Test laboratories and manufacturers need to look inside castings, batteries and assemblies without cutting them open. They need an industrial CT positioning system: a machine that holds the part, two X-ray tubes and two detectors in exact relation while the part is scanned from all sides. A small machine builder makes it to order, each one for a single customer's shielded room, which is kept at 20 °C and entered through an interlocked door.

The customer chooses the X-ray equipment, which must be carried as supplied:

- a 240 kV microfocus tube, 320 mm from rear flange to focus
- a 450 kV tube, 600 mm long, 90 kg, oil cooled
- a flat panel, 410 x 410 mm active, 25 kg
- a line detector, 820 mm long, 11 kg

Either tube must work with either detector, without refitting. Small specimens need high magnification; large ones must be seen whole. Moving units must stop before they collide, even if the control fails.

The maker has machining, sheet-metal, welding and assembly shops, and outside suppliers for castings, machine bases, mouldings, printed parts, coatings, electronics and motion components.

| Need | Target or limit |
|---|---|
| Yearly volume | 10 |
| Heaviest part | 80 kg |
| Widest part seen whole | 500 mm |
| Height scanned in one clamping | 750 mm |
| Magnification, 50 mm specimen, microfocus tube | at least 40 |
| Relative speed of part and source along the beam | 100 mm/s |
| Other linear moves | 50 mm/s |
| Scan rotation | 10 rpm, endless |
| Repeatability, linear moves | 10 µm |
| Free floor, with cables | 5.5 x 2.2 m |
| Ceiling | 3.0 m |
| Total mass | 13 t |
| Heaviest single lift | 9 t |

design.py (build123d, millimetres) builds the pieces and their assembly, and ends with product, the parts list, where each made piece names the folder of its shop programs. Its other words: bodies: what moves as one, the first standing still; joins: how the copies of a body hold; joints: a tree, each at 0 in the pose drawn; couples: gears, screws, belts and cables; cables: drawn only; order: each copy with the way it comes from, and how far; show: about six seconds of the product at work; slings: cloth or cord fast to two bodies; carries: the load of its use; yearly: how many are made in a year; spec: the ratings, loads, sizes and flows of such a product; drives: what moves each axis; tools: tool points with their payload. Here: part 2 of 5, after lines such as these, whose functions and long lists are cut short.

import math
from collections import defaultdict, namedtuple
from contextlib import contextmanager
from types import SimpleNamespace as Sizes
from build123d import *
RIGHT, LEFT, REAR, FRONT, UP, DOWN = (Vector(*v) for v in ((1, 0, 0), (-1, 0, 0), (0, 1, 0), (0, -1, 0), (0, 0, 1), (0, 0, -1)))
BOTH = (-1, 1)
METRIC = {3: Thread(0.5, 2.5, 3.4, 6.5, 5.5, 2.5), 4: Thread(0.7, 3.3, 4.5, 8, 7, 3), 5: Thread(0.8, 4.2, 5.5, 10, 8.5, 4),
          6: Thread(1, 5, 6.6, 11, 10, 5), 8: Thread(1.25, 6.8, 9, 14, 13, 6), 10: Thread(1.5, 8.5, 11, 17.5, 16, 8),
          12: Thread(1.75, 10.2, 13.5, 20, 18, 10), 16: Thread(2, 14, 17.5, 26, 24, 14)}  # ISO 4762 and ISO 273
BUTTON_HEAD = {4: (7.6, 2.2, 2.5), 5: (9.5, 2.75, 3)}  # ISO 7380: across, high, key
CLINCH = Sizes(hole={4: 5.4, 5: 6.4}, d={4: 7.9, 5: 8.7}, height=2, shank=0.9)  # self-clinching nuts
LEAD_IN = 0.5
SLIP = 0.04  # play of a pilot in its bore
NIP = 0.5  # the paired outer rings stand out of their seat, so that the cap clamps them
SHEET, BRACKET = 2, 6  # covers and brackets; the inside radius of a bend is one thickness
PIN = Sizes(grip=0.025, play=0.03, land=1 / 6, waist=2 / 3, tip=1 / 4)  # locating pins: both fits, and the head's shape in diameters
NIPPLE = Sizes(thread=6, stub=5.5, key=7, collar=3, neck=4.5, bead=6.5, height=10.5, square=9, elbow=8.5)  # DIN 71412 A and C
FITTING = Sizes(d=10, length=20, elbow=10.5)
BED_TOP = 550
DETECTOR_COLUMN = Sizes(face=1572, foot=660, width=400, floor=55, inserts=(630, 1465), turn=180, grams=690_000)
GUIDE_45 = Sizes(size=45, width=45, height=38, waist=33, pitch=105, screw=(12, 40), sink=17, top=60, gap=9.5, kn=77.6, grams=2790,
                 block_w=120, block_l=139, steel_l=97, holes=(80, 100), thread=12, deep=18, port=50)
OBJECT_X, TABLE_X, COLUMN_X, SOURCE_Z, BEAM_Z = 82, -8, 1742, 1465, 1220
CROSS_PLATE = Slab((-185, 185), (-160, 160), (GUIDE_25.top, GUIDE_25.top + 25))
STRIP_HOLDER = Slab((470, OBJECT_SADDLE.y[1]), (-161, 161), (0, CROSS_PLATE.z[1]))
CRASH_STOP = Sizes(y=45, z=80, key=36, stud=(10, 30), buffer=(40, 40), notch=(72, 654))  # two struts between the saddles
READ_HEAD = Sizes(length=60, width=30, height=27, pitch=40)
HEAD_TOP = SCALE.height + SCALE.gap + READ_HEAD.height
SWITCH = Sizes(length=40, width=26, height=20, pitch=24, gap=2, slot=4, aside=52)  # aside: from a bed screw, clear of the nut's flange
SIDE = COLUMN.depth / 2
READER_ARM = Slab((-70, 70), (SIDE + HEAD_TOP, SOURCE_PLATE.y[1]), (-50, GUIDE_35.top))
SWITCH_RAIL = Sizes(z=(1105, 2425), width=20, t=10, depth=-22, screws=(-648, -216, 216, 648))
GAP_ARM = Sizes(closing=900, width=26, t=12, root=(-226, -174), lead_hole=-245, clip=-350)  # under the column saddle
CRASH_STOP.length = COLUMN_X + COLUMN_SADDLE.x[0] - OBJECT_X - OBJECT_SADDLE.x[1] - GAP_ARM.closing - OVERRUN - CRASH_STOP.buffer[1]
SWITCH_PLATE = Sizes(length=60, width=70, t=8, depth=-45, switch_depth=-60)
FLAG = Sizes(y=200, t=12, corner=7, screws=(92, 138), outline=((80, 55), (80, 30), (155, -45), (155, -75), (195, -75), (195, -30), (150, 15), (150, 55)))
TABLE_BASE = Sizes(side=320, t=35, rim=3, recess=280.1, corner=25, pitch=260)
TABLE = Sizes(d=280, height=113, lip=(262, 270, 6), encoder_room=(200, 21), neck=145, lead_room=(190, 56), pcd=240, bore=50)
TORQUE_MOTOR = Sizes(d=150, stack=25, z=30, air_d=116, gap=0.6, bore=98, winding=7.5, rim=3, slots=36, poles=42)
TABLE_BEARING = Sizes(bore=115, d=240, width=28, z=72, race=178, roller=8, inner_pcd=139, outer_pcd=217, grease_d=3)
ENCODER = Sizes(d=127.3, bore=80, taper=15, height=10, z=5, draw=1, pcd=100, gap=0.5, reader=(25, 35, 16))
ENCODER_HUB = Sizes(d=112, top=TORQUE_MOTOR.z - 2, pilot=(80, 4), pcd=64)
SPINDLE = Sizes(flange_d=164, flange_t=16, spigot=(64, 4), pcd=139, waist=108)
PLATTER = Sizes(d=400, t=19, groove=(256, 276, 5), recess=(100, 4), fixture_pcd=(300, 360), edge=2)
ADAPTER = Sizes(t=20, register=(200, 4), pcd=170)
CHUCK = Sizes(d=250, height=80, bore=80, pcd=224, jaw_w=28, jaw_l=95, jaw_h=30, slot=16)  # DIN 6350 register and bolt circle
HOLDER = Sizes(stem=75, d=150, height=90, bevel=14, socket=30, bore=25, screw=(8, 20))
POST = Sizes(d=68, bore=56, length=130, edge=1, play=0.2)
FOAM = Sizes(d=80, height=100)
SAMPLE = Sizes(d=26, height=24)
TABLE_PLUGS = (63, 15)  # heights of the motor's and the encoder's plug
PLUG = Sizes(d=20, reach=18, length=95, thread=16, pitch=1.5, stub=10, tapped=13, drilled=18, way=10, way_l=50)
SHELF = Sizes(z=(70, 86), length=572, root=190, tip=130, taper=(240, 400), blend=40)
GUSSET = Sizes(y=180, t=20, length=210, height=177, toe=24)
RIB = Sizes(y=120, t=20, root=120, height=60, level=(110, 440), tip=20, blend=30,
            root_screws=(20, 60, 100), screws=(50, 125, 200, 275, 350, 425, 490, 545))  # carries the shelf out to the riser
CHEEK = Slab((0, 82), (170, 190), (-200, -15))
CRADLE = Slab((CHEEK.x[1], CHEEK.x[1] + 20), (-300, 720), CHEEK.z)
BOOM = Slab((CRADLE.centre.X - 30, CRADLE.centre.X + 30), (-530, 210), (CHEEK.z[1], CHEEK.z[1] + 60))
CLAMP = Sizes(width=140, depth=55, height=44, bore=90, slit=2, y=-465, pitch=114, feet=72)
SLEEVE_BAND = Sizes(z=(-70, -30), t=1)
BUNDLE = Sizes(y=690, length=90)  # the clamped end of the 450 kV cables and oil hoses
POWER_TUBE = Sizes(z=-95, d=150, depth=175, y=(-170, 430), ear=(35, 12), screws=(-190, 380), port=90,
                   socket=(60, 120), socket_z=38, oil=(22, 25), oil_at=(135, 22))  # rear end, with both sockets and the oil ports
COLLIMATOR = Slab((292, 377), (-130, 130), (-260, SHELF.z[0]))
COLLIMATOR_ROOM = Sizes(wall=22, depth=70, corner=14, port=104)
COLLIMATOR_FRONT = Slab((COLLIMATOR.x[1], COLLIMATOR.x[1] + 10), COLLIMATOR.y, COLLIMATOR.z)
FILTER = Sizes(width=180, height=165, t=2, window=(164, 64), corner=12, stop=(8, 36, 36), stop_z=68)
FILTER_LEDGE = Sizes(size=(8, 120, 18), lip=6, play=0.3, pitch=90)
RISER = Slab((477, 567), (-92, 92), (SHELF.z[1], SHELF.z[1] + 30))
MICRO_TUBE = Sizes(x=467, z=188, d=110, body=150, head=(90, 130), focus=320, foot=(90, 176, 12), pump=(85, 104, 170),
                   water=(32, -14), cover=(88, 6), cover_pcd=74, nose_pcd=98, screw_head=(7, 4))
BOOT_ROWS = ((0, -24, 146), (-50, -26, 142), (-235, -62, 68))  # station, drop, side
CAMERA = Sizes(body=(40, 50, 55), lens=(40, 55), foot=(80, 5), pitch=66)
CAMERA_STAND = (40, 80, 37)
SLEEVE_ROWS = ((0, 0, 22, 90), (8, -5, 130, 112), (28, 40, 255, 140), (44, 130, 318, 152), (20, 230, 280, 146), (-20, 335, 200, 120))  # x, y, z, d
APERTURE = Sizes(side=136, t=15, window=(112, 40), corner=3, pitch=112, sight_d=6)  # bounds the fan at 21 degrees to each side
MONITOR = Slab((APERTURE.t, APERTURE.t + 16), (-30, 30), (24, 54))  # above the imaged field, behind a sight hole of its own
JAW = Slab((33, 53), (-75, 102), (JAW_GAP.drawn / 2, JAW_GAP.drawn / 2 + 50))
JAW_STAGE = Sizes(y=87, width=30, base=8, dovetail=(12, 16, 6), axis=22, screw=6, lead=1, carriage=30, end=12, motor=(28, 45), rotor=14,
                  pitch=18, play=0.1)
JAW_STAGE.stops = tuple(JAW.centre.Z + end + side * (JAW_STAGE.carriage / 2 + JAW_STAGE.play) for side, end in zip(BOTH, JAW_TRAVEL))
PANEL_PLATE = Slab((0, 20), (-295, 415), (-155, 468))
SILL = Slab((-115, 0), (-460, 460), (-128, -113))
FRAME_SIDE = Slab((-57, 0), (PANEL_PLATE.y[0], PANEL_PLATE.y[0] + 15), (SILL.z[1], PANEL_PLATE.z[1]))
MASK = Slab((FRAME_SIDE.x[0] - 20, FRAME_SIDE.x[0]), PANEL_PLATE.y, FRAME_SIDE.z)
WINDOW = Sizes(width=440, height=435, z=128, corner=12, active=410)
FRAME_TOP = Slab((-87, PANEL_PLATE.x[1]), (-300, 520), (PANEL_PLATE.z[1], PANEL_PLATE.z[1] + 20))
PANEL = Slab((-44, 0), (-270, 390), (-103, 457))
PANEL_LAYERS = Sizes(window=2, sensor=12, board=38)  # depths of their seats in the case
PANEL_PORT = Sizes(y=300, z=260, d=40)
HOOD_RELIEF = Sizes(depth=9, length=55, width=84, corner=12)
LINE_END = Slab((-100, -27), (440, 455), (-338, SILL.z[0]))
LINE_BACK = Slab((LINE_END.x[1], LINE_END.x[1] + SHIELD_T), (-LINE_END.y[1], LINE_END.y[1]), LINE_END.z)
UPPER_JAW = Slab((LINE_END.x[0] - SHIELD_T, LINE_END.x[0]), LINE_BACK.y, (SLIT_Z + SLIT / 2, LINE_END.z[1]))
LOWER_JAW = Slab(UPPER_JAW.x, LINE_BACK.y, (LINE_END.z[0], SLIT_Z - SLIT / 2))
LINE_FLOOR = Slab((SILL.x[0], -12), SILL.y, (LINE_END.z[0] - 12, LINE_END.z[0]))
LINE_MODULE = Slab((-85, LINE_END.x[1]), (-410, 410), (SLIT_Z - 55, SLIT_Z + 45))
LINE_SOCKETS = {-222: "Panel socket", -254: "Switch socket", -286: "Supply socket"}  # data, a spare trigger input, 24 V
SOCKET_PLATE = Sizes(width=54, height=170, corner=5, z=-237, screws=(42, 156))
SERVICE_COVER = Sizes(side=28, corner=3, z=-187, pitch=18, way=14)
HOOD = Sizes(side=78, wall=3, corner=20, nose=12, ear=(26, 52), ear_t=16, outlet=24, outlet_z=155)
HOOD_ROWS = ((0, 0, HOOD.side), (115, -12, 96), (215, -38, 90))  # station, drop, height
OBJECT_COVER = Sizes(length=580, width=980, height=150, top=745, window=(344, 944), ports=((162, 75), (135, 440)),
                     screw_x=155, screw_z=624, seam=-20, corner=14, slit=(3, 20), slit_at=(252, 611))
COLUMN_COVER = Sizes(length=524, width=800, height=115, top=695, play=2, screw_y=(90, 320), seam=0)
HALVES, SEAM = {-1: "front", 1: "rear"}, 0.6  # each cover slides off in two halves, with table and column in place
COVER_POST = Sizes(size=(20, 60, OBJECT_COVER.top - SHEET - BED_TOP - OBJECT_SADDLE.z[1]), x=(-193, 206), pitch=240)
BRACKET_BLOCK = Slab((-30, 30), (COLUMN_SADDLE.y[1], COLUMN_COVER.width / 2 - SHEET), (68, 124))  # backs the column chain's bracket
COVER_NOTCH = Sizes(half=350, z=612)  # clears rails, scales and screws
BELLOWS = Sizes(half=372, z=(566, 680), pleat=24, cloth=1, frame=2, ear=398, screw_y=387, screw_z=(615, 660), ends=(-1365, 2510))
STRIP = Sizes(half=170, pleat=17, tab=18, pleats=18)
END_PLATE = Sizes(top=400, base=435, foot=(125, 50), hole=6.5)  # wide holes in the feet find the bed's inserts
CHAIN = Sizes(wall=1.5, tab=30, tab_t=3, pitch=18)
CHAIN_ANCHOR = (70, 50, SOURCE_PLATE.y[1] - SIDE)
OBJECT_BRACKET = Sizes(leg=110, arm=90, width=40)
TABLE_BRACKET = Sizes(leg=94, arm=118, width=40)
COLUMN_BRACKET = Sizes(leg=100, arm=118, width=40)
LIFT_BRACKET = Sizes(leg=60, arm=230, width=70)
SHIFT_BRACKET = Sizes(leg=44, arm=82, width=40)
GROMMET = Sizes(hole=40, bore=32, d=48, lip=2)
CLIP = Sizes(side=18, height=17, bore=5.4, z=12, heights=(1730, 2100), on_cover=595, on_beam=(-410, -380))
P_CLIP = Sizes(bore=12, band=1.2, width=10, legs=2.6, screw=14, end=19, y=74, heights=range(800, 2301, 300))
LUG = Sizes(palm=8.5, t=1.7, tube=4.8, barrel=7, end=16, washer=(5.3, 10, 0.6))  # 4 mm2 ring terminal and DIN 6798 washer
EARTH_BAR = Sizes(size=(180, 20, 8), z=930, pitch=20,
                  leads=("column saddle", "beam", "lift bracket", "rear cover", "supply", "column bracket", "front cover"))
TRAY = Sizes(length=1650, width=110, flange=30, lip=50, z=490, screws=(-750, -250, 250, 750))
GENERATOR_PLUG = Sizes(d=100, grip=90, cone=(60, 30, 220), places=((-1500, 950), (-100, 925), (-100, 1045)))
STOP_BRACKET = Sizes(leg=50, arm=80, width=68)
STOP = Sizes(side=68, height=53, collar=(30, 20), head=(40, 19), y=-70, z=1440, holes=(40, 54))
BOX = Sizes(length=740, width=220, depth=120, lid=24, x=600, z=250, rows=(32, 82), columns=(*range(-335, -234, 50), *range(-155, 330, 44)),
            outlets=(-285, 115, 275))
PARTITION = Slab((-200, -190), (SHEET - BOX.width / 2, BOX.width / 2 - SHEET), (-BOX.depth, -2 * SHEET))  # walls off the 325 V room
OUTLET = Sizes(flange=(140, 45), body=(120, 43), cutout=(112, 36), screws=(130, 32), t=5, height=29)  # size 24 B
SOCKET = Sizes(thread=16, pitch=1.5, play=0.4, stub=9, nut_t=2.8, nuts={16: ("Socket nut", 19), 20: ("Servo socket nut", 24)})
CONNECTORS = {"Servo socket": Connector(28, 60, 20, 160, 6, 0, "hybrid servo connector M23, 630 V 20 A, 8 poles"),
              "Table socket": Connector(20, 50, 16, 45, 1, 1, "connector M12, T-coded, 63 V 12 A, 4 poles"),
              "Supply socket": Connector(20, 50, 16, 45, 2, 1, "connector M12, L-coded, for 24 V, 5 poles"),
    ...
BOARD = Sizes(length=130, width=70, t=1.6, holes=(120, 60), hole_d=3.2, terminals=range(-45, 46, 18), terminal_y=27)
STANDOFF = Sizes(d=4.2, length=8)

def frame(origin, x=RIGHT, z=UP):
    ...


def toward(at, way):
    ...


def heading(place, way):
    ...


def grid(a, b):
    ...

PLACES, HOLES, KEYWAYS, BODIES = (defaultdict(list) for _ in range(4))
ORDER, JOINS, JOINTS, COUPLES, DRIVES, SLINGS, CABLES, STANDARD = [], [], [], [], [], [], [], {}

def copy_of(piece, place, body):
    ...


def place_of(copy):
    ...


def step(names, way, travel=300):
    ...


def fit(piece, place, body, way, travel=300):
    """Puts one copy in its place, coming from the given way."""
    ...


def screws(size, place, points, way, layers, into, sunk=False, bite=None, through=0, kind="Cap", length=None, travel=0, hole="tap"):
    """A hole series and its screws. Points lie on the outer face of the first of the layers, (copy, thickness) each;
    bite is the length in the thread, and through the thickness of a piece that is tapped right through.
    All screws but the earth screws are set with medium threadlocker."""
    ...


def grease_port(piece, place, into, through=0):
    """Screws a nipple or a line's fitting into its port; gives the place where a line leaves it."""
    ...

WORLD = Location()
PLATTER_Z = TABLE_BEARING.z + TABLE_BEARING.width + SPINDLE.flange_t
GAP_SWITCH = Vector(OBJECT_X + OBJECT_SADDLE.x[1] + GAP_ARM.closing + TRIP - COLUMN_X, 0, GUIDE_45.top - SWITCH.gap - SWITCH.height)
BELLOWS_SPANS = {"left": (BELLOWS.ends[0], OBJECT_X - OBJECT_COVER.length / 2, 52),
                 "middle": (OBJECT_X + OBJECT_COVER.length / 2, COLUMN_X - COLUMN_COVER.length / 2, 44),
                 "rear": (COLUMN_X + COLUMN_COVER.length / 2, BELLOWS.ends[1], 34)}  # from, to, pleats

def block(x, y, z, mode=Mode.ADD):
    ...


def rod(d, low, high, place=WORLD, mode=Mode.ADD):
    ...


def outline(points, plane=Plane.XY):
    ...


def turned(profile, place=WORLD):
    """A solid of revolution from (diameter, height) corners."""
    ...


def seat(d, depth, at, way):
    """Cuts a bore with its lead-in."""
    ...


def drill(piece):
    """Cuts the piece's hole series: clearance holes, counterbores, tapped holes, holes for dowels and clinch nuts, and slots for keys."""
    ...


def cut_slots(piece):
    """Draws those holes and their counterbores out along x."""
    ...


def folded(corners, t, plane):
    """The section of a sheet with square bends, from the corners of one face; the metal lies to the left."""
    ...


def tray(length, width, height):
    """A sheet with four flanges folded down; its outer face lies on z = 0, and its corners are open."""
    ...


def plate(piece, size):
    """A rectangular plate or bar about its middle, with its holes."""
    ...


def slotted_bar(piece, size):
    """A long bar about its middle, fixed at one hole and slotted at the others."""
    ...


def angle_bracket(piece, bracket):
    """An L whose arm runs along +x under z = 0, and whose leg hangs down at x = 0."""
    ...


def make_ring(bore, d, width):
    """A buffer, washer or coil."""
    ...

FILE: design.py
def make_head_spacer():
    return plate("Head spacer", (READ_HEAD.length, READ_HEAD.width, GUIDE_45.top - HEAD_TOP))


def make_reader_arm():
    return plate("Reader arm", READER_ARM.size)


def make_switch(piece):
    """Its slots let the trip point be set."""
    with BuildPart() as switch:
        Box(SWITCH.length, SWITCH.width, SWITCH.height)
        fillet(switch.edges().filter_by(Axis.Z), 3)
        for hole in HOLES[piece]:
            for d, depth in ((METRIC[hole.size].sink_d, hole.sink), (METRIC[hole.size].clear, hole.depth)):
                with BuildSketch(Plane(hole.at)):
                    SlotCenterToCenter(SWITCH.slot, d)
                extrude(amount=-depth, mode=Mode.SUBTRACT)
    return switch.part


def make_switch_rail():
    return slotted_bar("Switch rail", (SWITCH_RAIL.z[1] - SWITCH_RAIL.z[0], SWITCH_RAIL.width, SWITCH_RAIL.t))


def make_switch_plate():
    return plate("Switch plate", (SWITCH_PLATE.length, SWITCH_PLATE.width, SWITCH_PLATE.t))


def make_gap_arm():
    """Carries the switch that opens before the two saddles come too close."""
    (near, far), tip, seat_z = GAP_ARM.root, GAP_SWITCH.X - SWITCH.length / 2 - 2, GAP_SWITCH.Z
    side = [(tip, seat_z - GAP_ARM.t), (far, seat_z - GAP_ARM.t), (far, GUIDE_45.top), (near, GUIDE_45.top), (near, seat_z), (tip, seat_z)]
    with BuildPart() as arm:
        extrude(outline(side, Plane.XZ), amount=GAP_ARM.width / 2, both=True)
        drill("Gap arm")
    return arm.part


def make_switch_flag():
    with BuildPart() as flag:
        extrude(outline(FLAG.outline), amount=FLAG.t, dir=UP)
        fillet(flag.edges().filter_by(Axis.Z), FLAG.corner)
        drill("Switch flag")
    return flag.part


# ================================================================ Rotary table

def make_table_base():
    with BuildPart() as base:
        with BuildSketch(Plane.XY.offset(-TABLE_BASE.t)) as plan:
            Rectangle(TABLE_BASE.side, TABLE_BASE.side)
            chamfer(plan.vertices(), TABLE_BASE.corner)
        extrude(amount=TABLE_BASE.t + TABLE_BASE.rim)
        seat(TABLE_BASE.recess, TABLE_BASE.rim, (0, 0, TABLE_BASE.rim), DOWN)
        drill("Table base")
    return base.part


def table_bore():
    """The housing's inside, from below: encoder room, stator's shoulder and seat, room for the leads, bearing seat."""
    (room_d, room_z), (lead_d, lead_z), stator = TABLE.encoder_room, TABLE.lead_room, TORQUE_MOTOR.d + 0.05
    return [(room_d, 0), (room_d, room_z), (TABLE.neck, room_z), (TABLE.neck, TORQUE_MOTOR.z), (stator, TORQUE_MOTOR.z), (stator, lead_z - 1),
            (stator + 2, lead_z), (lead_d, lead_z), (lead_d, TABLE_BEARING.z - 2), (lead_d + 4, TABLE_BEARING.z), (TABLE_BEARING.d, TABLE_BEARING.z),
            (TABLE_BEARING.d, TABLE.height - 1), (TABLE_BEARING.d + 2, TABLE.height), (TABLE.lip[0], TABLE.height), (TABLE.lip[0], TABLE.height + TABLE.lip[2])]


def table_wall():
    return [(TABLE.lip[1], TABLE.height + TABLE.lip[2]), (TABLE.lip[1], TABLE.height), (TABLE.d - 2, TABLE.height), (TABLE.d, TABLE.height - 1),
            (TABLE.d, LEAD_IN), (TABLE.d - 2 * LEAD_IN, 0)]


def make_table_housing():
    with BuildPart() as housing:
        add(turned(table_bore() + table_wall()))
        for z in TABLE_PLUGS:
            port = toward((0, -TABLE.d / 2, z), REAR)
            rod(PLUG.thread, 0, PLUG.tapped, port, Mode.SUBTRACT)
            rod(PLUG.thread - PLUG.pitch, 0, PLUG.drilled, port, Mode.SUBTRACT)
            rod(PLUG.way, 0, PLUG.way_l, port, Mode.SUBTRACT)
        drill("Table housing")
    return housing.part


def spindle_wall():
    """From below: the encoder hub's pilot, the rotor's seat, the bearing's pilot, the flange, the platter's spigot."""
    hub, rotor, pilot, spigot = (d - SLIP for d in (ENCODER_HUB.pilot[0], TORQUE_MOTOR.bore, TABLE_BEARING.bore, SPINDLE.spigot[0]))
    rotor_end, rotor_top = ENCODER_HUB.top + NIP, TORQUE_MOTOR.z + TORQUE_MOTOR.stack + 2
    end, flange, top = rotor_end - ENCODER_HUB.pilot[1], PLATTER_Z - SPINDLE.flange_t, PLATTER_Z + SPINDLE.spigot[1]
    return [(hub - 2, end), (hub, end + 1), (hub, rotor_end), (rotor - 2, rotor_end), (rotor, rotor_end + 1), (rotor, rotor_top),
            (SPINDLE.waist, rotor_top), (SPINDLE.waist, flange - 18), (pilot, flange - 14), (pilot, flange), (SPINDLE.flange_d, flange),
            (SPINDLE.flange_d, PLATTER_Z), (spigot, PLATTER_Z), (spigot, top - 1), (spigot - 2, top)]


def make_table_spindle():
    wall = spindle_wall()
    with BuildPart() as spindle:
        add(turned([(TABLE.bore, wall[0][1]), *wall, (TABLE.bore, wall[-1][1])]))
        drill("Table spindle")
    return spindle.part


def ring_taper(z):
    return ENCODER.bore + 2 * (z - ENCODER.z) * math.tan(math.radians(ENCODER.taper)), z


def hub_wall():
    """From below: the taper on which the ring's screws draw and true it, and the flange that clamps the rotor."""
    h, flange = ENCODER_HUB, ENCODER.z + ENCODER.height + ENCODER.draw
    return [ring_taper(ENCODER.z), ring_taper(flange), (h.d - 1, flange), (h.d, flange + 0.5), (h.d, h.top - 0.5), (h.d - 1, h.top)]


def make_encoder_hub():
    with BuildPart() as hub:
        add(turned([(TABLE.bore, ENCODER.z), *hub_wall(), (TABLE.bore, ENCODER_HUB.top)]))
        seat(*ENCODER_HUB.pilot, (0, 0, ENCODER_HUB.top), DOWN)
        drill("Encoder hub")
    return hub.part


def make_platter():
    with BuildPart() as platter:
        rod(PLATTER.d, 0, PLATTER.t)
        chamfer(platter.edges().sort_by(Axis.Z)[-1], PLATTER.edge)
        add(make_ring(*PLATTER.groove), mode=Mode.SUBTRACT)  # labyrinth
        seat(SPINDLE.spigot[0], PLATTER.t, (0, 0, 0), UP)
        seat(*PLATTER.recess, (0, 0, PLATTER.t), DOWN)
        drill("Platter")
    return platter.part


def adapter_wall():
    spigot, register, top = PLATTER.recess[0] - SLIP, ADAPTER.register[0] - SLIP, ADAPTER.t + ADAPTER.register[1]
    return [(spigot - 2, 1 - PLATTER.recess[1]), (spigot, 2 - PLATTER.recess[1]), (spigot, 0), (CHUCK.d - 2, 0), (CHUCK.d, 1),
            (CHUCK.d, ADAPTER.t - 1), (CHUCK.d - 2, ADAPTER.t), (register, ADAPTER.t), (register, top - 1), (register - 2, top)]


def make_chuck_adapter():
    wall = adapter_wall()
    with BuildPart() as adapter:
        add(turned([(TABLE.bore, wall[0][1]), *wall, (TABLE.bore, wall[-1][1])]))
        drill("Chuck adapter")
    return adapter.part


def holder_wall():
    return [(HOLDER.stem - 2, -CHUCK.slot), (HOLDER.stem, 1 - CHUCK.slot), (HOLDER.stem, CHUCK.jaw_h), (HOLDER.d - 2 * HOLDER.bevel, CHUCK.jaw_h),
            (HOLDER.d, CHUCK.jaw_h + HOLDER.bevel), (HOLDER.d, HOLDER.height - 1), (HOLDER.d - 2, HOLDER.height)]


def make_sample_holder():
    with BuildPart() as holder:
        add(turned([(0, -CHUCK.slot), *holder_wall(), (0, HOLDER.height)]))
        seat(POST.d, HOLDER.socket, (0, 0, HOLDER.height), DOWN)
        rod(HOLDER.bore, -CHUCK.slot, HOLDER.height, mode=Mode.SUBTRACT)
        (size, length), radial = HOLDER.screw, toward((0, 0, HOLDER.height - HOLDER.socket / 2), REAR)
        rod(size, 0, HOLDER.d / 2, radial, Mode.SUBTRACT)  # set screw
        rod(METRIC[size].clear, POST.d / 2 + length, HOLDER.d / 2, radial, Mode.SUBTRACT)
    return holder.part


def make_sample_post():
    with BuildPart() as post:
        rod(POST.d - POST.play, 0, POST.length)
        chamfer(post.edges().filter_by(GeomType.CIRCLE), POST.edge)
        rod(POST.bore, 0, POST.length, mode=Mode.SUBTRACT)
    return post.part


def make_foam_block():
    with BuildPart() as foam:
        rod(FOAM.d, 0, FOAM.height)
        fillet(foam.edges().sort_by(Axis.Z)[-1], 22)
    return foam.part


def make_sample():
    with BuildPart() as sample:
        rod(SAMPLE.d, 0, SAMPLE.height)
        fillet(sample.edges().sort_by(Axis.Z)[-1], 8)
    return sample.part


def make_chuck_body():
    with BuildPart() as chuck:
        rod(CHUCK.d, 0, CHUCK.height)
        chamfer(chuck.edges().sort_by(Axis.Z)[-1], 2)
        rod(CHUCK.bore, 0, CHUCK.height, mode=Mode.SUBTRACT)
        seat(ADAPTER.register[0], ADAPTER.register[1] + 1, (0, 0, 0), UP)
        with Locations((0, 0, CHUCK.height)), PolarLocations(CHUCK.d / 4 + 10, 3):
            Box(CHUCK.d / 2, CHUCK.jaw_w, 2 * CHUCK.slot, mode=Mode.SUBTRACT)
        with Locations((0, 0, CHUCK.height / 2)), PolarLocations(CHUCK.d / 2, 3, start_angle=80):  # pinions with their key squares
            Cylinder(16, 8, rotation=(0, 90, 0), mode=Mode.SUBTRACT)
            Box(40, 14, 14, mode=Mode.SUBTRACT)
        drill("Chuck body")
    return chuck.part


def make_chuck_jaw():
    length, height = CHUCK.jaw_l, CHUCK.jaw_h
    with BuildPart() as jaw:
        steps = [(0, -CHUCK.slot), (length, -CHUCK.slot), (length, height - 12), (length - 25, height - 12), (length - 25, height), (0, height)]
        extrude(outline(steps, Plane.XZ), amount=CHUCK.jaw_w / 2, both=True)
        chamfer(jaw.edges().filter_by(Axis.Z).group_by(Axis.X)[0], 9)
    return jaw.part


def make_table_bearing_outer():
    b = TABLE_BEARING
    with BuildPart() as ring:
        track = [(b.race + 0.5, b.width / 2 + b.roller), (b.race + 0.5 + 2 * b.roller, b.width / 2), (b.race + 0.5, b.width / 2 - b.roller)]
        add(turned([(b.race + 0.5, 0), (b.d - 3, 0), (b.d, 1.5), (b.d, b.width), (b.race + 0.5, b.width), *track]))
        rod(b.grease_d, b.race / 2, b.d / 2, toward((0, 0, b.width / 2), REAR), Mode.SUBTRACT)
        drill("Table bearing outer")
    return ring.part


def make_table_bearing_inner():
    b = TABLE_BEARING
    with BuildPart() as ring:  # the row of crossed rollers is one ridge on this ring
        rollers = [(b.race, b.width / 2 - b.roller), (b.race + 2 * b.roller, b.width / 2), (b.race, b.width / 2 + b.roller)]
        add(turned([(b.bore, 0), (b.race, 0), *rollers, (b.race, b.width), (b.bore + 3, b.width), (b.bore, b.width - 1.5)]))
        drill("Table bearing inner")
    return ring.part


def make_table_stator():
    m = TORQUE_MOTOR
    with BuildPart() as stator:
        add(make_ring(m.air_d, m.d, m.stack))
        with PolarLocations(m.air_d / 2, m.slots):
            Box(2.4, 1.2, 2 * m.stack, mode=Mode.SUBTRACT)
    return stator.part


def make_table_winding():
    m = TORQUE_MOTOR
    with BuildPart() as winding:
        add(make_ring(m.air_d + 2.6, m.d - 2 * m.rim, m.winding))
        chamfer(winding.edges().group_by(Axis.Z)[-1], 2)
    return winding.part


def make_table_rotor():
    m = TORQUE_MOTOR
    with BuildPart() as rotor:
        rod(m.air_d - 2 * m.gap, -2, m.stack + 2)
        seat(m.bore, m.stack + 4, (0, 0, m.stack + 2), DOWN)
        with PolarLocations(m.air_d / 2 - m.gap, m.poles):
            Box(8, 0.5, 3 * m.stack, mode=Mode.SUBTRACT)
    return rotor.part


def make_encoder_ring():
    low, high = ENCODER.z, ENCODER.z + ENCODER.height
    with BuildPart() as ring:
        add(turned([ring_taper(low), (ENCODER.d, low), (ENCODER.d, high), ring_taper(high)]))
        drill("Encoder ring")
    return ring.part


def make_encoder_reader():
    return plate("Encoder reader", ENCODER.reader)


def make_elbow_plug():
    with BuildPart() as plug:
        rod(PLUG.thread, -PLUG.stub, 0)
        rod(PLUG.d + 2, 0, PLUG.reach + 12)
        add(turned([(0, 0), (PLUG.d, 0), (PLUG.d, PLUG.length - 25), (PLUG.d - 6, PLUG.length), (0, PLUG.length)], toward((0, 0, PLUG.reach), RIGHT)))
    return plug.part


# ================================================================ Source slide

def make_tube_shelf():
    half = [(0, SHELF.root), (SHELF.taper[0], SHELF.root), (SHELF.taper[1], SHELF.tip), (SHELF.length, SHELF.tip)]
    with BuildPart() as shelf:
        extrude(outline([(x, -y) for x, y in half] + half[::-1]), amount=SHELF.z[1] - SHELF.z[0])
        fillet(shelf.edges().filter_by(Axis.Z).filter_by_position(Axis.X, *SHELF.taper), SHELF.blend)
        drill("Tube shelf")
    return shelf.part


def make_shelf_gusset():
    with BuildPart() as gusset:
        corners = [(0, 0), (GUSSET.length, 0), (GUSSET.length, GUSSET.toe), (GUSSET.toe, GUSSET.height), (0, GUSSET.height)]
        extrude(outline(corners), amount=GUSSET.t / 2, both=True)
        drill("Shelf gusset")
    return gusset.part


def make_shelf_rib():
    with BuildPart() as rib:
        corners = [(0, 0), (SHELF.length, 0), (SHELF.length, RIB.tip), *((x, RIB.height) for x in RIB.level[::-1]), (GUSSET.toe, RIB.root), (0, RIB.root)]
        extrude(outline(corners), amount=RIB.t / 2, both=True)
        fillet(rib.edges().filter_by(Axis.Z).filter_by_position(Axis.X, *RIB.level), RIB.blend)
        drill("Shelf rib")
    return rib.part


def make_cradle_cheek():
    return plate("Cradle cheek", CHEEK.size)


def make_tube_cradle():
    return plate("Tube cradle", CRADLE.size)


def make_tube_riser():
    return plate("Tube riser", RISER.size)


def make_cable_boom():
    """A length of 60 x 60 slotted aluminium profile."""
    side, length, _ = BOOM.size
    with BuildPart() as boom:
        with BuildSketch(Plane.XZ):
            RectangleRounded(side, side, 3)
            Circle(5, mode=Mode.SUBTRACT)
            with GridLocations(side - 20, side - 20, 2, 2):
                RectangleRounded(12, 12, 2, mode=Mode.SUBTRACT)
            with PolarLocations(side / 2 - 2, 4):
                Rectangle(6, 8, mode=Mode.SUBTRACT)
            with PolarLocations(side / 2 - 10, 4):
                Rectangle(12, 20, mode=Mode.SUBTRACT)
        extrude(amount=length / 2, both=True)
        drill("Cable boom")
    return boom.part


def make_clamp_half(piece):
    with BuildPart() as half:
        block((CLAMP.slit / 2, CLAMP.depth), (-CLAMP.width / 2, CLAMP.width / 2), (-CLAMP.height / 2, CLAMP.height / 2))
        Cylinder(CLAMP.bore / 2, CLAMP.height, mode=Mode.SUBTRACT)
        drill(piece)
    return half.part


def make_clamp_base():
    return make_clamp_half("Clamp base")


def make_clamp_cap():
    return make_clamp_half("Clamp cap")


def make_harness_sleeve():
    """The fabric sleeve round the high-voltage cable and hoses, from the clamp over to the upper tube."""
    centres = [Vector(*row[:3]) for row in SLEEVE_ROWS]
    ways = [UP, *(b - a for a, b in zip(centres, centres[2:])), centres[-1] - centres[-2]]
    with BuildPart() as sleeve:
        for centre, way, row in zip(centres, ways, SLEEVE_ROWS):
            with BuildSketch(Plane(centre, x_dir=RIGHT - way.normalized() * way.normalized().X, z_dir=way)):
                Circle(row[3] / 2)
        loft()
        rod(CLAMP.bore, SLEEVE_BAND.z[0], centres[0].Z)
    return sleeve.part


def make_sleeve_band():
    return make_ring(CLAMP.bore, CLAMP.bore + 2 * SLEEVE_BAND.t, SLEEVE_BAND.z[1] - SLEEVE_BAND.z[0])


def make_bundle_sleeve():
    with BuildPart() as sleeve:
        Cylinder(CLAMP.bore / 2, BUNDLE.length)
        fillet(sleeve.edges().filter_by(GeomType.CIRCLE), 3)
    return sleeve.part


def make_power_tube():
    t, r = POWER_TUBE, POWER_TUBE.d / 2
    with BuildPart() as tube:
        block((0, t.depth), t.y, (-r, r))
        fillet(tube.edges().filter_by(Axis.Y).group_by(Axis.X)[-1], r - 10)
        fillet([e for e in tube.edges().group_by(Axis.Y)[0] if e.center().X > 1], 20)
        block((0, t.ear[1]), (t.y[0] - t.ear[0], 0), (-r, r))
        rod(t.port, r, COLLIMATOR.x[0] - CRADLE.x[1] - 1, toward((0, 0, 0), RIGHT))
        for side in BOTH:
            rod(t.oil[0], 0, t.oil[1], toward((t.oil_at[0], t.y[1], side * t.oil_at[1]), REAR))
        drill("Power tube")
    return tube.part


def make_tube_socket():
    d, length = POWER_TUBE.socket
    with BuildPart() as socket:
        add(turned([(0, 0), (d + 14, 0), (d + 14, 12), (d, 12), (d, length - 50), (d - 24, length), (0, length)]))
    return socket.part


def make_collimator_case():
    (depth, width, height), room = COLLIMATOR.size, COLLIMATOR_ROOM
    with BuildPart() as case:
        Box(depth, width, height)
        with BuildSketch(Plane.YZ.offset(depth / 2)):
            RectangleRounded(width - 2 * room.wall, height - 2 * room.wall, room.corner)
        extrude(amount=-room.depth, mode=Mode.SUBTRACT)
        rod(room.port, -depth, 0, toward((0, 0, 0), RIGHT), Mode.SUBTRACT)
        rod(SOCKET.thread, 0, room.wall, toward((0, -width / 2, 0), REAR), Mode.SUBTRACT)
        drill("Collimator case")
    return case.part


def make_collimator_front():
    with BuildPart() as front:
        Box(*COLLIMATOR_FRONT.size)
        with BuildSketch(Plane.YZ):
            RectangleRounded(*FILTER.window, FILTER.corner)
        extrude(amount=COLLIMATOR_FRONT.size[0], both=True, mode=Mode.SUBTRACT)
        drill("Collimator front")
    return front.part


def make_aperture_plate():
    with BuildPart() as aperture:
        with BuildSketch(Plane.YZ):
            Rectangle(APERTURE.side, APERTURE.side)
            RectangleRounded(*APERTURE.window, APERTURE.corner, mode=Mode.SUBTRACT)
            with Locations((0, MONITOR.centre.Z)):
                Circle(APERTURE.sight_d / 2, mode=Mode.SUBTRACT)
        extrude(amount=APERTURE.t)
        drill("Aperture plate")
    return aperture.part


def make_collimator_jaw():
    return plate("Collimator jaw", JAW.size)


def dovetail(play=0):
    (root, crest, height), base = JAW_STAGE.dovetail, JAW_STAGE.base
    half = [(base, (root + play) / 2), (base + height + play / 2, (crest + play) / 2)]
    return outline(half + [(x, -y) for x, y in half[::-1]])


def make_jaw_stage():
    """A dovetail guide with three bearing blocks, which are the carriages' stops, and the motor's case below."""
    s, axis = JAW_STAGE, Pos(JAW_STAGE.axis, 0, 0)
    (inner, outer), (side, length), across = s.stops, s.motor, (-s.width / 2, s.width / 2)
    end = outer + s.end
    with BuildPart() as part:
        block((0, s.base), across, (-end, end))
        extrude(dovetail(), amount=end, both=True)
        for z in ((-end, -outer), (-inner, inner), (outer, end)):
            block((0, JAW.x[0] - 1), across, z)
        block((s.axis - side / 2, s.axis + side / 2), (-side / 2, side / 2), (-end - length, -end))
        rod(s.screw + s.play, 4 - end - length, end - 2, axis, Mode.SUBTRACT)
        rod(s.rotor + 1, 10 - s.play - end - length, s.play - end - 10, axis, Mode.SUBTRACT)
        drill("Jaw stage")
    return part.part


def make_jaw_screw():
    s, axis, end = JAW_STAGE, Pos(JAW_STAGE.axis, 0, 0), JAW_STAGE.stops[1] + JAW_STAGE.end
    with BuildPart() as screw:
        rod(s.screw, 5 - end - s.motor[1], end - 3, axis)
        rod(s.rotor, 10 - end - s.motor[1], -end - 10, axis)
    return screw.part


def make_jaw_carriage():
    s = JAW_STAGE
    with BuildPart() as carriage:
        block((s.base, JAW.x[0]), (-s.width / 2, s.width / 2), (-s.carriage / 2, s.carriage / 2))
        extrude(dovetail(s.play), amount=s.carriage, both=True, mode=Mode.SUBTRACT)
        rod(s.screw + s.play, -s.carriage, s.carriage, Pos(s.axis, 0, 0), Mode.SUBTRACT)
        drill("Jaw carriage")
    return carriage.part


def make_dose_monitor():
    return plate("Dose monitor", MONITOR.size)


def make_beam_filter():
    return plate("Beam filter", (FILTER.t, FILTER.width, FILTER.height))


def make_filter_stop():
    return plate("Filter stop", FILTER.stop)


def make_filter_ledge():
    """The filter stands behind its lip while the screws are out."""
    depth, length, height = FILTER_LEDGE.size
    with BuildPart() as ledge:
        Box(depth, length, height)
        with Locations((-depth / 2, 0, height / 2)):
            Box(2 * (FILTER.t + FILTER_LEDGE.play), length, 2 * FILTER_LEDGE.lip, mode=Mode.SUBTRACT)
        drill("Filter ledge")
    return ledge.part


def make_microfocus_tube():
    """Cathode chamber, head with the focusing coil, and nose with the target; the beam leaves along +x."""
    t, beam = MICRO_TUBE, toward((0, 0, 0), RIGHT)
    (head_l, head_w), (foot_l, foot_w, foot_t), foot = t.head, t.foot, RISER.z[1] - t.z
    nose, foot_x = t.body + head_l, (RISER.x[0] - t.x, RISER.x[0] - t.x + foot_l)
    with BuildPart() as tube:
        block((t.body, nose), (-head_w / 2, head_w / 2), (-head_w / 2, head_w / 2))
        chamfer(tube.edges().filter_by(Axis.X), 20)
        add(turned([(0, 0), (t.d + 20, 0), (t.d + 20, 10), (t.d, 10), (t.d, t.body - 14), (t.d + 16, t.body - 14), (t.d + 16, t.body), (t.d, t.body),
                    (t.d, nose + 14), (84, nose + 14), (84, nose + 50), (64, nose + 56), (24, t.focus), (0, t.focus)], beam))
        block(foot_x, (-foot_w / 2, foot_w / 2), (foot, foot + foot_t))
        block(foot_x, (-30, 30), (foot, -40))
        rod(50, 40, 90, Pos(t.pump[1], 0, 0))  # pump flange
        for z in t.water:
            rod(10, t.body - 75, t.body + 10, toward((0, -t.d / 2 - 5, z), RIGHT))  # water pipes
        for z in BOTH:
            rod(16, 0, 62, toward((nose + 34, 0, 0), Vector(0, -0.4, z)))  # target adjusters
        cover, (screw_d, screw_h) = toward((t.body + head_l / 2, -head_w / 2, 0), FRONT), t.screw_head
        rod(t.cover[0], 0, t.cover[1], cover)
        for face, pcd in ((cover * Pos(0, 0, t.cover[1]), t.cover_pcd), (beam * Pos(0, 0, nose + 14), t.nose_pcd)):  # screws of side cover and nose
            with Locations(face), PolarLocations(pcd / 2, 6, start_angle=30):
                Cylinder(screw_d / 2, 2 * screw_h)
        add(turned([(0, 0), (76, 0), (76, 12), (86, 12), (86, t.body - 20), (10, t.body - 20), (10, t.body + 10), (100, t.body + 10), (100, nose - 10),
                    (10, nose - 10), (10, t.focus - 4), (0, t.focus - 4)], beam), mode=Mode.SUBTRACT)  # vacuum and coil rooms
        drill("Microfocus tube")
    return tube.part


def make_tube_cathode():
    with BuildPart() as cathode:
        add(turned([(0, 0), (76, 0), (76, 12), (40, 82), (40, 107), (4, 120), (0, 120)]))
    return cathode.part


def make_focusing_coil():
    return make_ring(12, 100, MICRO_TUBE.head[0] - 20)


def make_turbo_pump():
    d, _, top = MICRO_TUBE.pump
    with BuildPart() as pump:
        rod(d - 14, 90, top)
        for z in range(90, top, 14):
            rod(d, z, z + 8)
    return pump.part


def make_plug_boot():
    """Covers the tube's high-voltage plug."""
    with BuildPart() as boot:
        for x, z, side in BOOT_ROWS:
            with BuildSketch(Plane.YZ.offset(x)), Locations((0, z)):
                RectangleRounded(side, side, side / 3)
        loft(ruled=True)
    return boot.part


def make_camera_body():
    (depth, width, height), (foot_w, foot_t) = CAMERA.body, CAMERA.foot
    with BuildPart() as camera:
        block((-depth / 2, depth / 2), (-width / 2, width / 2), (0, foot_t + height))
        fillet(camera.edges().filter_by(Axis.X).group_by(Axis.Z)[-1], 6)
        block((-depth / 2, depth / 2), (-foot_w / 2, foot_w / 2), (0, foot_t))
        drill("Camera body")
    return camera.part


def make_camera_lens():
    d, length = CAMERA.lens
    with BuildPart() as lens:
        add(turned([(0, 0), (d, 0), (d, length - 16), (d + 10, length - 12), (d + 10, length), (d, length), (d - 6, length - 5), (0, length - 5)]))
    return lens.part


def make_camera_stand():
    return plate("Camera stand", CAMERA_STAND)


# ================================================================ Detectors

def make_panel_plate():
    with BuildPart() as part:
        Box(*PANEL_PLATE.size)
        rod(PANEL_PORT.d, 0, PANEL_PLATE.size[0], toward(Vector(0, PANEL_PORT.y, PANEL_PORT.z) - PANEL_PLATE.centre, RIGHT), Mode.SUBTRACT)
        with BuildSketch(Plane.YZ.offset(PANEL_PLATE.size[0] / 2)), Locations((-PANEL_PLATE.size[1] / 2, -PANEL_PLATE.centre.Z)):  # passes over the motor hood
            RectangleRounded(2 * HOOD_RELIEF.length, HOOD_RELIEF.width, HOOD_RELIEF.corner)
        extrude(amount=-HOOD_RELIEF.depth, mode=Mode.SUBTRACT)
        drill("Panel plate")
    return part.part

def windowed(piece, slab):
    with BuildPart() as part:
        Box(*slab.size)
        with BuildSketch(Plane.YZ), Locations((-slab.centre.Y, WINDOW.z - slab.centre.Z)):
            RectangleRounded(WINDOW.width, WINDOW.height, WINDOW.corner)
        extrude(amount=slab.size[0], both=True, mode=Mode.SUBTRACT)
        drill(piece)
    return part.part


def make_panel_mask():
    return windowed("Panel mask", MASK)


def make_frame_side():
    return plate("Frame side", FRAME_SIDE.size)


def make_frame_top():
    return plate("Frame top", FRAME_TOP.size)


def make_frame_sill():
    return plate("Frame sill", SILL.size)


def make_flat_panel_case():
    with BuildPart() as case:
        Box(*PANEL.size)
        with Locations(Vector(PANEL.x[0], 0, WINDOW.z) - PANEL.centre):
            Box(2 * PANEL_LAYERS.window, WINDOW.width + 4, WINDOW.height + 4, mode=Mode.SUBTRACT)
            Box(2 * PANEL_LAYERS.sensor, WINDOW.active + 10, WINDOW.active + 10, mode=Mode.SUBTRACT)
            Box(2 * PANEL_LAYERS.board, WINDOW.active - 20, WINDOW.active - 20, mode=Mode.SUBTRACT)
        drill("Flat panel case")
    return case.part


def make_panel_window():
    return plate("Panel window", (PANEL_LAYERS.window, WINDOW.width + 4, WINDOW.height + 4))


def make_panel_sensor():
    return plate("Panel sensor", (3, WINDOW.active, WINDOW.active))


def make_readout_board():
    with BuildPart() as board:
        block((-BOARD.t, 0), (-180, 180), (-85, 85))
        with Locations(Plane.YZ.offset(-BOARD.t - 1)), GridLocations(42, 90, 8, 2):
            Box(20, 20, 2)
    return board.part


def make_line_end():
    return plate("Line end", LINE_END.size)


def make_line_socket_end():
    with BuildPart() as end:
        Box(*LINE_END.size)
        for z in LINE_SOCKETS:
            rod(SOCKET.thread, -LINE_END.size[1], LINE_END.size[1], toward((0, 0, z - LINE_END.centre.Z), REAR), Mode.SUBTRACT)
        rod(SERVICE_COVER.way, -LINE_END.size[1], LINE_END.size[1], toward((0, 0, SERVICE_COVER.z - LINE_END.centre.Z), REAR), Mode.SUBTRACT)
        drill("Line socket end")
    return end.part


def make_socket_plate():
    p = SOCKET_PLATE
    with BuildPart() as part:
        with BuildSketch():
            RectangleRounded(p.width, p.height, p.corner)
            with Locations([(0, z - p.z) for z in LINE_SOCKETS]):
                Circle((SOCKET.thread + SOCKET.play) / 2, mode=Mode.SUBTRACT)
            with Locations((0, SERVICE_COVER.z - p.z)):
                Circle(SERVICE_COVER.way / 2, mode=Mode.SUBTRACT)
        extrude(amount=SHEET)
        drill("Socket plate")
    return part.part


def make_service_cover():
    with BuildPart() as cover:
        with BuildSketch():
            RectangleRounded(SERVICE_COVER.side, SERVICE_COVER.side, SERVICE_COVER.corner)
        extrude(amount=SHEET)
        drill("Service cover")
    return cover.part


def make_line_back():
    return plate("Line back", LINE_BACK.size)


def make_upper_slit_plate():
    return plate("Upper slit plate", UPPER_JAW.size)


def make_lower_slit_plate():
    return plate("Lower slit plate", LOWER_JAW.size)


def make_line_floor():
    return plate("Line floor", LINE_FLOOR.size)


def make_line_detector():
    return plate("Line detector", LINE_MODULE.size)


def make_motor_hood():
    """Covers the shift motor where it stands out from the beam; its mouth lies on z = 0."""
    ear_y, ear_x = HOOD.ear
    with BuildPart() as hood:
        for inset, mode in ((0, Mode.ADD), (HOOD.wall, Mode.SUBTRACT)):
            with BuildPart(mode=mode) as skin:
                for z, drop, height in HOOD_ROWS:
                    with BuildSketch(Plane.XY.offset(max(z - inset, 0))), Locations((drop, 0)):
                        RectangleRounded(height - 2 * inset, HOOD.side - 2 * inset, HOOD.corner - inset)
                loft()
                fillet(skin.edges().group_by(Axis.Z)[-1], HOOD.nose - inset)
        for side in BOTH:
            ear = [(side * (HOOD.side / 2 - 2), -10), (side * (ear_x + 8), -10), (side * (ear_x + 8), -ear_y - 8), (side * (HOOD.side / 2 - 7.5), -ear_y - 8),
                   (side * (HOOD.side / 2 - 2), -ear_y + 2)]
            extrude(outline(ear), amount=HOOD.ear_t, dir=UP)
        rod(HOOD.outlet, 0, 2 * HOOD.side, toward((0, 0, HOOD.outlet_z), LEFT), Mode.SUBTRACT)
        drill("Motor hood")
    return hood.part


# ================================================================ Covers, bellows, chains and the connector box

def keep_half(cover, side):
    block((-cover.length, cover.length), sorted((cover.seam + side * SEAM / 2, -side * cover.width)), (-cover.height, 0), Mode.SUBTRACT)


def notch_cover(cover, end):
    """Clears the rails at both ends, and the crash stop at one."""
    half, z = CRASH_STOP.notch
    block((-cover.length, cover.length), (-COVER_NOTCH.half, COVER_NOTCH.half), (-cover.height, COVER_NOTCH.z - cover.top), Mode.SUBTRACT)
    block(sorted((0, end * cover.length)), (-half, half), (-cover.height, z - cover.top), Mode.SUBTRACT)


def make_object_cover(side):
    c = OBJECT_COVER
    with BuildPart() as cover:
        tray(c.length, c.width, c.height)
        fillet(cover.edges().group_by(Axis.Z)[0].group_by(SortBy.LENGTH)[0], c.corner)
        with BuildSketch():
            with Locations((TABLE_X - OBJECT_X, 0)):
                RectangleRounded(*c.window, 3)
            with Locations(*c.ports):
                Circle(GROMMET.hole / 2)
        extrude(amount=-SHEET, mode=Mode.SUBTRACT)
        with Locations((c.slit_at[0], -c.width / 2, c.slit_at[1] - c.top)):
            Box(c.slit[0], 2 * SHEET, c.slit[1], mode=Mode.SUBTRACT)
        notch_cover(c, 1)
        keep_half(c, side)
        drill(f"Object cover {HALVES[side]}")
    return cover.part


def make_cover_post():
    return plate("Cover post", COVER_POST.size)


def make_bracket_block():
    return plate("Bracket block", BRACKET_BLOCK.size)


def make_column_cover(side):
    c, face = COLUMN_COVER, DETECTOR_COLUMN.face - COLUMN_X
    with BuildPart() as cover:
        tray(c.length, c.width, c.height)
        block((face - c.play, face + DETECTOR_COLUMN.width + c.play), (-SIDE - c.play, SIDE + c.play), (-SHEET, 0), Mode.SUBTRACT)
        notch_cover(c, -1)
        keep_half(c, side)
        drill(f"Column cover {HALVES[side]}")
    return cover.part


def make_bellows_end_plate():
    """An upright plate with its face on x = 0, on two feet that point to -x."""
    p, height = END_PLATE, BELLOWS.z[1] - BED_TOP
    with BuildPart() as part:
        extrude(folded([(-p.foot[0], 0), (0, 0), (0, height)], BRACKET, Plane.XZ), amount=p.base, both=True)
        block((-p.foot[0], 0), (p.foot[1] - p.base, p.base - p.foot[1]), (0, 3 * BRACKET), Mode.SUBTRACT)
        for side in BOTH:
            slope = [(side * p.base, 8 * BRACKET), (side * p.base, height), (side * p.top, height)]
            extrude(outline(slope, Plane.YZ), amount=BRACKET, both=True, mode=Mode.SUBTRACT)
        drill("Bellows end plate")
        for hole in HOLES["Bellows end plate"]:
            if hole.kind == "clear":
                rod(p.hole, 0, hole.depth, toward(hole.at, hole.way), Mode.SUBTRACT)
    return part.part


def make_way_bellows(which):
    """Pleated fabric between two end frames, along +x from the bed's top."""
    # The stiffener in each pleat, which rides on the rails, is left out
    b, (start, end, pleats) = BELLOWS, BELLOWS_SPANS[which]
    low, high, length = b.z[0] - BED_TOP, b.z[1] - BED_TOP, end - start

    def arch(x, inset, t):
        y, z = b.half - inset, high - inset
        return outline([(-y, low), (-y, z), (y, z), (y, low), (y - t, low), (y - t, z - t), (t - y, z - t), (t - y, low)], Plane.YZ.offset(x))

    with BuildPart() as bellows:
        for x in (0, length - b.frame):
            extrude(arch(x, 0, b.pleat + 4), amount=b.frame, dir=RIGHT)
            for y in ((-b.ear, -b.half), (b.half, b.ear)):
                block((x, x + b.frame), y, (b.screw_z[0] - BED_TOP - 12, b.screw_z[1] - BED_TOP + 12))
        drill(f"Folding bellows {which}")
        pitch = (length - 2 * b.frame) / (2 * pleats)
        add(Solid.make_loft([arch(b.frame + k * pitch, b.pleat * (1 - k % 2), b.cloth).outer_wire() for k in range(2 * pleats + 1)], True))
    return bellows.part


def make_cross_bellows():
    """A flat strip of stiff pleats from the cross plate to the end of the cover; its edges ride on the strip guides."""
    length, count = STRIP_HOLDER.x[0] - CROSS_PLATE.x[1], 2 * STRIP.pleats
    under = [(length * k / count, STRIP.pleat * (k % 2)) for k in range(count + 1)]
    under = [(-STRIP.tab, 0), *under, (length + STRIP.tab, 0)]
    with BuildPart() as strip:
        extrude(outline(under + [(x, z + BELLOWS.frame) for x, z in under[::-1]], Plane.XZ), amount=STRIP.half, both=True)
        drill("Folding bellows cross")
    return strip.part


def chain_point(chain, s, off=0):
    """(x, z) at the length s along a chain's middle from its fixed end, and off toward the outside of its bend."""
    r = chain.radius
    turn = min(max((s - chain.fixed) / r, 0), math.pi)
    run = max(chain.fixed - s, s - chain.fixed - math.pi * r, 0)
    return run - (r + off) * math.sin(turn), chain.loop / 2 - (r + off) * math.cos(turn)


def chain_ends(chain):
    """Frames on the seats of a chain's fixed and moving end brackets, between their screws."""
    fixed, moving, top = chain.fixed + CHAIN.tab - 12, chain.moving + CHAIN.tab - 12, chain.loop
    if chain.tabs == "side":
        return frame((fixed, chain.wide, chain.high / 2), z=FRONT), frame((moving, chain.wide, top - chain.high / 2), z=FRONT)
    outer = frame((moving, chain.wide / 2, top), z=DOWN)
    return Pos(fixed, chain.wide / 2, 0), outer if chain.tabs == "outer" else Pos(moving, chain.wide / 2, top - chain.high)


def make_drag_chain(piece, chain):
    """Side plates and crossbars; the fixed run lies on z = 0, the bend at -x."""
    length, h, t = chain.fixed + chain.moving + math.pi * chain.radius, chain.high / 2, CHAIN.wall
    links = round(length / chain.pitch)
    pitch = length / links
    edge = [((k + u) * pitch, v) for k in range(links) for u, v in ((0, 0.75), (0.1, 1), (0.9, 1))] + [(length, 0.75)]
    side = [chain_point(chain, s, v * h) for s, v in edge] + [chain_point(chain, s, -v * h) for s, v in edge[::-1]]
    bars = [[chain_point(chain, (k + u) * pitch, face * (h - 2.5 - v)) for u, v in ((0.25, 0), (0.75, 0), (0.75, t), (0.25, t))]
            for k in range(links) for face in BOTH]
    with BuildPart() as part:
        with Locations([end * Pos(-8, 0, CHAIN.tab_t / 2) for end in chain_ends(chain)]):
            Box(CHAIN.tab + 10, chain.high if chain.tabs == "side" else chain.wide, CHAIN.tab_t)
        drill(piece)
        plates = [Solid.extrude(outline(side, Plane.XZ.offset(-y)), REAR * t) for y in (0, chain.wide - t)]
        add(plates + [Solid.extrude(outline(bar, Plane.XZ.offset(-t / 2)), REAR * (chain.wide - t)) for bar in bars])
    return part.part


def make_chain_anchor():
    return plate("Chain anchor", CHAIN_ANCHOR)


def make_object_chain_bracket():
    return angle_bracket("Object chain bracket", OBJECT_BRACKET)


def make_table_chain_bracket():
    return angle_bracket("Table chain bracket", TABLE_BRACKET)


def make_column_chain_bracket():
    return angle_bracket("Column chain bracket", COLUMN_BRACKET)


def make_lift_chain_bracket():
    return angle_bracket("Lift chain bracket", LIFT_BRACKET)


def make_shift_chain_bracket():
    return angle_bracket("Shift chain bracket", SHIFT_BRACKET)


def make_cable_tray():
    with BuildPart() as part:
        corners = [(TRAY.width - SHEET, TRAY.lip), (TRAY.width - SHEET, 0), (0, 0), (0, -TRAY.flange)]
        extrude(folded(corners, SHEET, Plane.YZ), amount=TRAY.length / 2, both=True)
        drill("Cable tray")
        cut_slots("Cable tray")
    return part.part


def make_grommet():
    g = GROMMET
    with BuildPart() as grommet:
        add(turned([(g.bore, g.lip), (g.d - 3, g.lip), (g.d, 0), (g.hole, 0), (g.hole, -SHEET), (g.d, -SHEET), (g.d - 3, -SHEET - g.lip), (g.bore, -SHEET - g.lip)]))
    return grommet.part


def make_lead_clip():
    with BuildPart() as clip:
        block((-CLIP.side / 2, CLIP.side / 2), (-CLIP.side / 2, CLIP.side / 2), (0, 2))
        block((-4, 4), (-5, 5), (0, CLIP.height))
        rod(CLIP.bore, -4, 4, toward((0, 0, CLIP.z), RIGHT), Mode.SUBTRACT)
    return clip.part


def make_cable_clip():
    """A P-clip; the cable runs along y."""
    c, outside = P_CLIP, P_CLIP.bore + 2 * P_CLIP.band
    loop = toward((0, 0, outside / 2), REAR)
    with BuildPart() as clip:
        block((0, c.end), (-c.width / 2, c.width / 2), (0, c.legs))
        rod(outside, -c.width / 2, c.width / 2, loop)
        rod(c.bore, -c.width / 2, c.width / 2, loop, Mode.SUBTRACT)
        drill("Cable clip")
    return clip.part


def make_earth_lug():
    with BuildPart() as lug:
        rod(LUG.palm, 0, LUG.t)
        block((0, LUG.end - LUG.barrel + 1), (-LUG.tube / 2, LUG.tube / 2), (0, LUG.t))
        rod(LUG.tube, LUG.end - LUG.barrel, LUG.end, toward((0, 0, LUG.tube / 2 + 0.1), RIGHT))
        drill("Earth lug")
    return lug.part


def make_earth_bar():
    return plate("Earth bar", EARTH_BAR.size)


def make_generator_plug():
    p, (root, tip, length) = GENERATOR_PLUG, GENERATOR_PLUG.cone
    with BuildPart() as plug:
        add(turned([(0, 0), (p.d, 0), (p.d, p.grip), (root, p.grip), (tip, p.grip + length), (0, p.grip + length)]))
    return plug.part


def make_stop_bracket():
    return angle_bracket("Stop bracket", STOP_BRACKET)


def make_stop_box():
    with BuildPart() as box:
        with BuildSketch():
            RectangleRounded(STOP.side, STOP.side, 6)
        extrude(amount=STOP.height)
        drill("Stop box")
    return box.part


def make_stop_button():
    with BuildPart() as button:
        rod(STOP.head[0], STOP.collar[1], STOP.collar[1] + STOP.head[1])
        fillet(button.edges().sort_by(Axis.Z)[-1], 8)
        rod(STOP.collar[0], 0, STOP.collar[1])
    return button.part


def socket_places():
    """Each socket and its place on the box's upper wall, from left to right."""
    pieces = [piece for piece, kind in CONNECTORS.items() for _ in range(kind.count)]
    return list(zip(pieces, (frame((x, BOX.width / 2, -row), z=REAR) for x in BOX.columns for row in BOX.rows)))


def make_connector_box():
    with BuildPart() as box:
        tray(BOX.length, BOX.width, BOX.depth)
        for piece, at in socket_places():
            rod(CONNECTORS[piece].thread + SOCKET.play, -SHEET, 0, at, Mode.SUBTRACT)
        for x, y in grid(*BOARD.holes):
            rod(STANDOFF.d, -SHEET, 0, Pos(x, y, 0), Mode.SUBTRACT)
        drill("Connector box")
    return box.part


def make_box_partition():
    return plate("Box partition", PARTITION.size)


def make_box_lid():
    with BuildPart() as lid:
        tray(BOX.length + 2 * SHEET, BOX.width + 2 * SHEET + 1, BOX.lid)
        with Locations([(x, 0, 0) for x in BOX.outlets]):
            Box(*OUTLET.cutout, 2 * SHEET, mode=Mode.SUBTRACT)
        drill("Box lid")
    return lid.part


def make_cabinet_connector():
    """Bulkhead housing of size 24 B, for six modules."""
    with BuildPart() as connector:
        for size, height in ((OUTLET.flange, OUTLET.t), (OUTLET.body, OUTLET.height)):
            with BuildSketch():
                RectangleRounded(*size, 4)
            extrude(amount=height)
        with Locations((0, 0, OUTLET.height)):
            Box(*OUTLET.cutout, 22, mode=Mode.SUBTRACT)
        drill("Cabinet connector")
    return connector.part


def make_socket(piece):
    """A round panel socket with its keyed plug in it."""
    c = CONNECTORS[piece]
    with BuildPart() as socket:
        add(turned([(0, -SOCKET.stub), (c.thread, -SOCKET.stub), (c.thread, 0), (c.d, 0), (c.d, c.height - 12), (c.d - 6, c.height), (0, c.height)]))
    return socket.part


def make_socket_nut(size):
    with BuildPart() as nut:
        with BuildSketch():
            RegularPolygon(SOCKET.nuts[size][1] / 2, 6, major_radius=False)
            Circle(size / 2, mode=Mode.SUBTRACT)
        extrude(amount=SOCKET.nut_t)
    return nut.part


def make_sensor_board():
    with BuildPart() as board:
        with BuildSketch():
            Rectangle(BOARD.length, BOARD.width)
            with GridLocations(*BOARD.holes, 2, 2):
                Circle(BOARD.hole_d / 2, mode=Mode.SUBTRACT)
        extrude(amount=BOARD.t)
    return board.part


def make_standoff():
    return make_ring(3, STANDOFF.d, STANDOFF.length)


# ================================================================ Fasteners

def shank(size, length):
    add(turned([(0, -length), (size - 1, -length), (size, 0.5 - length), (size, 0), (0, 0)]))


def make_cap_screw(size, length):
    thread = METRIC[size]
    with BuildPart() as screw:
        rod(thread.head_d, 0, size)
        shank(size, length)
        with BuildSketch(Plane.XY.offset(size)):
            RegularPolygon(thread.key / 2, 6, major_radius=False)
        extrude(amount=-0.55 * size, mode=Mode.SUBTRACT)
    return screw.part


def make_button_screw(size, length):
    d, height, key = BUTTON_HEAD[size]
    with BuildPart() as screw:
        add(turned([(0, 0), (d, 0), (d, 0.15 * height), (0.9 * d, 0.4 * height), (0.45 * d, height), (0, height)]))
        shank(size, length)
        with BuildSketch(Plane.XY.offset(height)):
            RegularPolygon(key / 2, 6, major_radius=False)
        extrude(amount=-0.6 * height, mode=Mode.SUBTRACT)
    return screw.part


def make_hexagon_bolt(length):
    with BuildPart() as bolt:
        with BuildSketch():
            RegularPolygon(12, 6, major_radius=False)
        extrude(amount=10)
        shank(16, length)
    return bolt.part


def make_clinch_nut(size):
    with BuildPart() as nut:
        rod(CLINCH.d[size], 0, CLINCH.height)
        rod(CLINCH.hole[size], -CLINCH.shank, 0)
        rod(size, -CLINCH.shank, CLINCH.height, mode=Mode.SUBTRACT)
    return nut.part


def make_set_screw(size, length):
    with BuildPart() as screw:
        shank(size, length)
        with BuildSketch():
            RegularPolygon(size / 4, 6, major_radius=False)
        extrude(amount=-0.6 * size, mode=Mode.SUBTRACT)
    return screw.part


def make_locating_pin(d, diamond=False):
    """An r6 shank under a head that slips; a diamond's head bears only across the line to the round pin."""
    shaft, head, tip, land, waist = d + PIN.grip, d - PIN.play, PIN.tip * d, PIN.land * d / 2, PIN.waist * d / 2
    with BuildPart() as pin:
        add(turned([(0, 0), (d - 1, 0), (shaft, 0.5), (shaft, 2 * d), (head, 2 * d), (head, 3 * d - tip), (head - tip, 3 * d), (0, 3 * d)]))
        for side in BOTH if diamond else ():
            relief = [(side * x, y) for x, y in ((land, d / 2), (waist, 0), (land, -d / 2), (d, -d / 2), (d, d / 2))]
            extrude(outline(relief, Plane.XY.offset(2 * d)), amount=d, dir=UP, mode=Mode.SUBTRACT)
    return pin.part


def nipple_head(place=WORLD):
    n = NIPPLE
    add(turned([(0, 0), (n.neck, 0), (n.neck, n.height - 4.5), (n.bead, n.height - 3), (n.bead, n.height - 2), (n.neck - 1, n.height), (0, n.height)], place))


def make_grease_nipple():
    with BuildPart() as nipple:
        with BuildSketch():
            RegularPolygon(NIPPLE.key / 2, 6, major_radius=False)
        extrude(amount=NIPPLE.collar)
        shank(NIPPLE.thread, NIPPLE.stub)
        nipple_head()
    return nipple.part


def make_angled_nipple():
    half = NIPPLE.square / 2
    with BuildPart() as nipple:
        block((-half, half), (-half, half), (0, NIPPLE.elbow + half))
        shank(NIPPLE.thread, NIPPLE.stub)
        nipple_head(toward((half - NIPPLE.collar, 0, NIPPLE.elbow), RIGHT))
    return nipple.part


def make_grease_fitting(elbow=False):
    f = FITTING
    with BuildPart() as fitting:
        shank(NIPPLE.thread, NIPPLE.stub)
        rod(f.d, 0, f.elbow + f.d / 2 if elbow else f.length)
        if elbow:
            rod(f.d - 1, 0, f.length, toward((0, 0, f.elbow), RIGHT))
    return fitting.part


# ================================================================ Assembly, in the order in which it is done

def lay_rails(s, base, piece, length, middle):
    """The master rail is pushed against its datum edge, and the other is set parallel to it."""
    guide, (size, screw_l), count = s.guide, s.guide.screw, int((length - 20) // s.guide.pitch) + 1
    for side in (s.master, -s.master):
        rail = fit(piece, s.at * Pos(middle, side * s.gauge / 2), s.on, s.up)
        spots = [((k - (count - 1) / 2) * guide.pitch, 0, guide.height) for k in range(count)]
        screws(size, place_of(rail), spots, UP, [(rail, guide.height)], base, sunk=True, length=screw_l, bite=screw_l + guide.sink - guide.height)


def run_on_blocks(s, travel):
    """Each block's grease port looks outward. It has a nipple, or on the bed an elbow for a line."""
    spots, guide = [(x, side) for x in s.blocks for side in BOTH], s.guide
    places = [s.at * Pos(x, side * s.gauge / 2) * Rot(0, 0, 180 * (x < 0)) for x, side in spots]
    s.runners, s.grease_lines = step([copy_of(f"Guide block {guide.size}", at, s.moves) for at in places], s.along, travel), {}
    for runner, (x, side) in zip(s.runners, spots):
        end = -1 if x < 0 else 1
        at = s.at * frame((x + end * guide.block_l / 2, side * s.gauge / 2, guide.port), REAR * side, RIGHT * end)
        s.grease_lines[x, side] = grease_port("Grease elbow" if guide is GUIDE_45 else "Grease nipple", at, runner)


def unit(parts, place, way, travel=300):
    """The parts of one bought unit, (piece, body) each, go in together."""
    return step([copy_of(piece, place, body) for piece, body in parts], way, travel)


def spin(body, on, place):
    JOINTS.append({"name": body, "type": "hinge", "on": on, "moves": body, "at": place.position, "axis": heading(place, UP)})
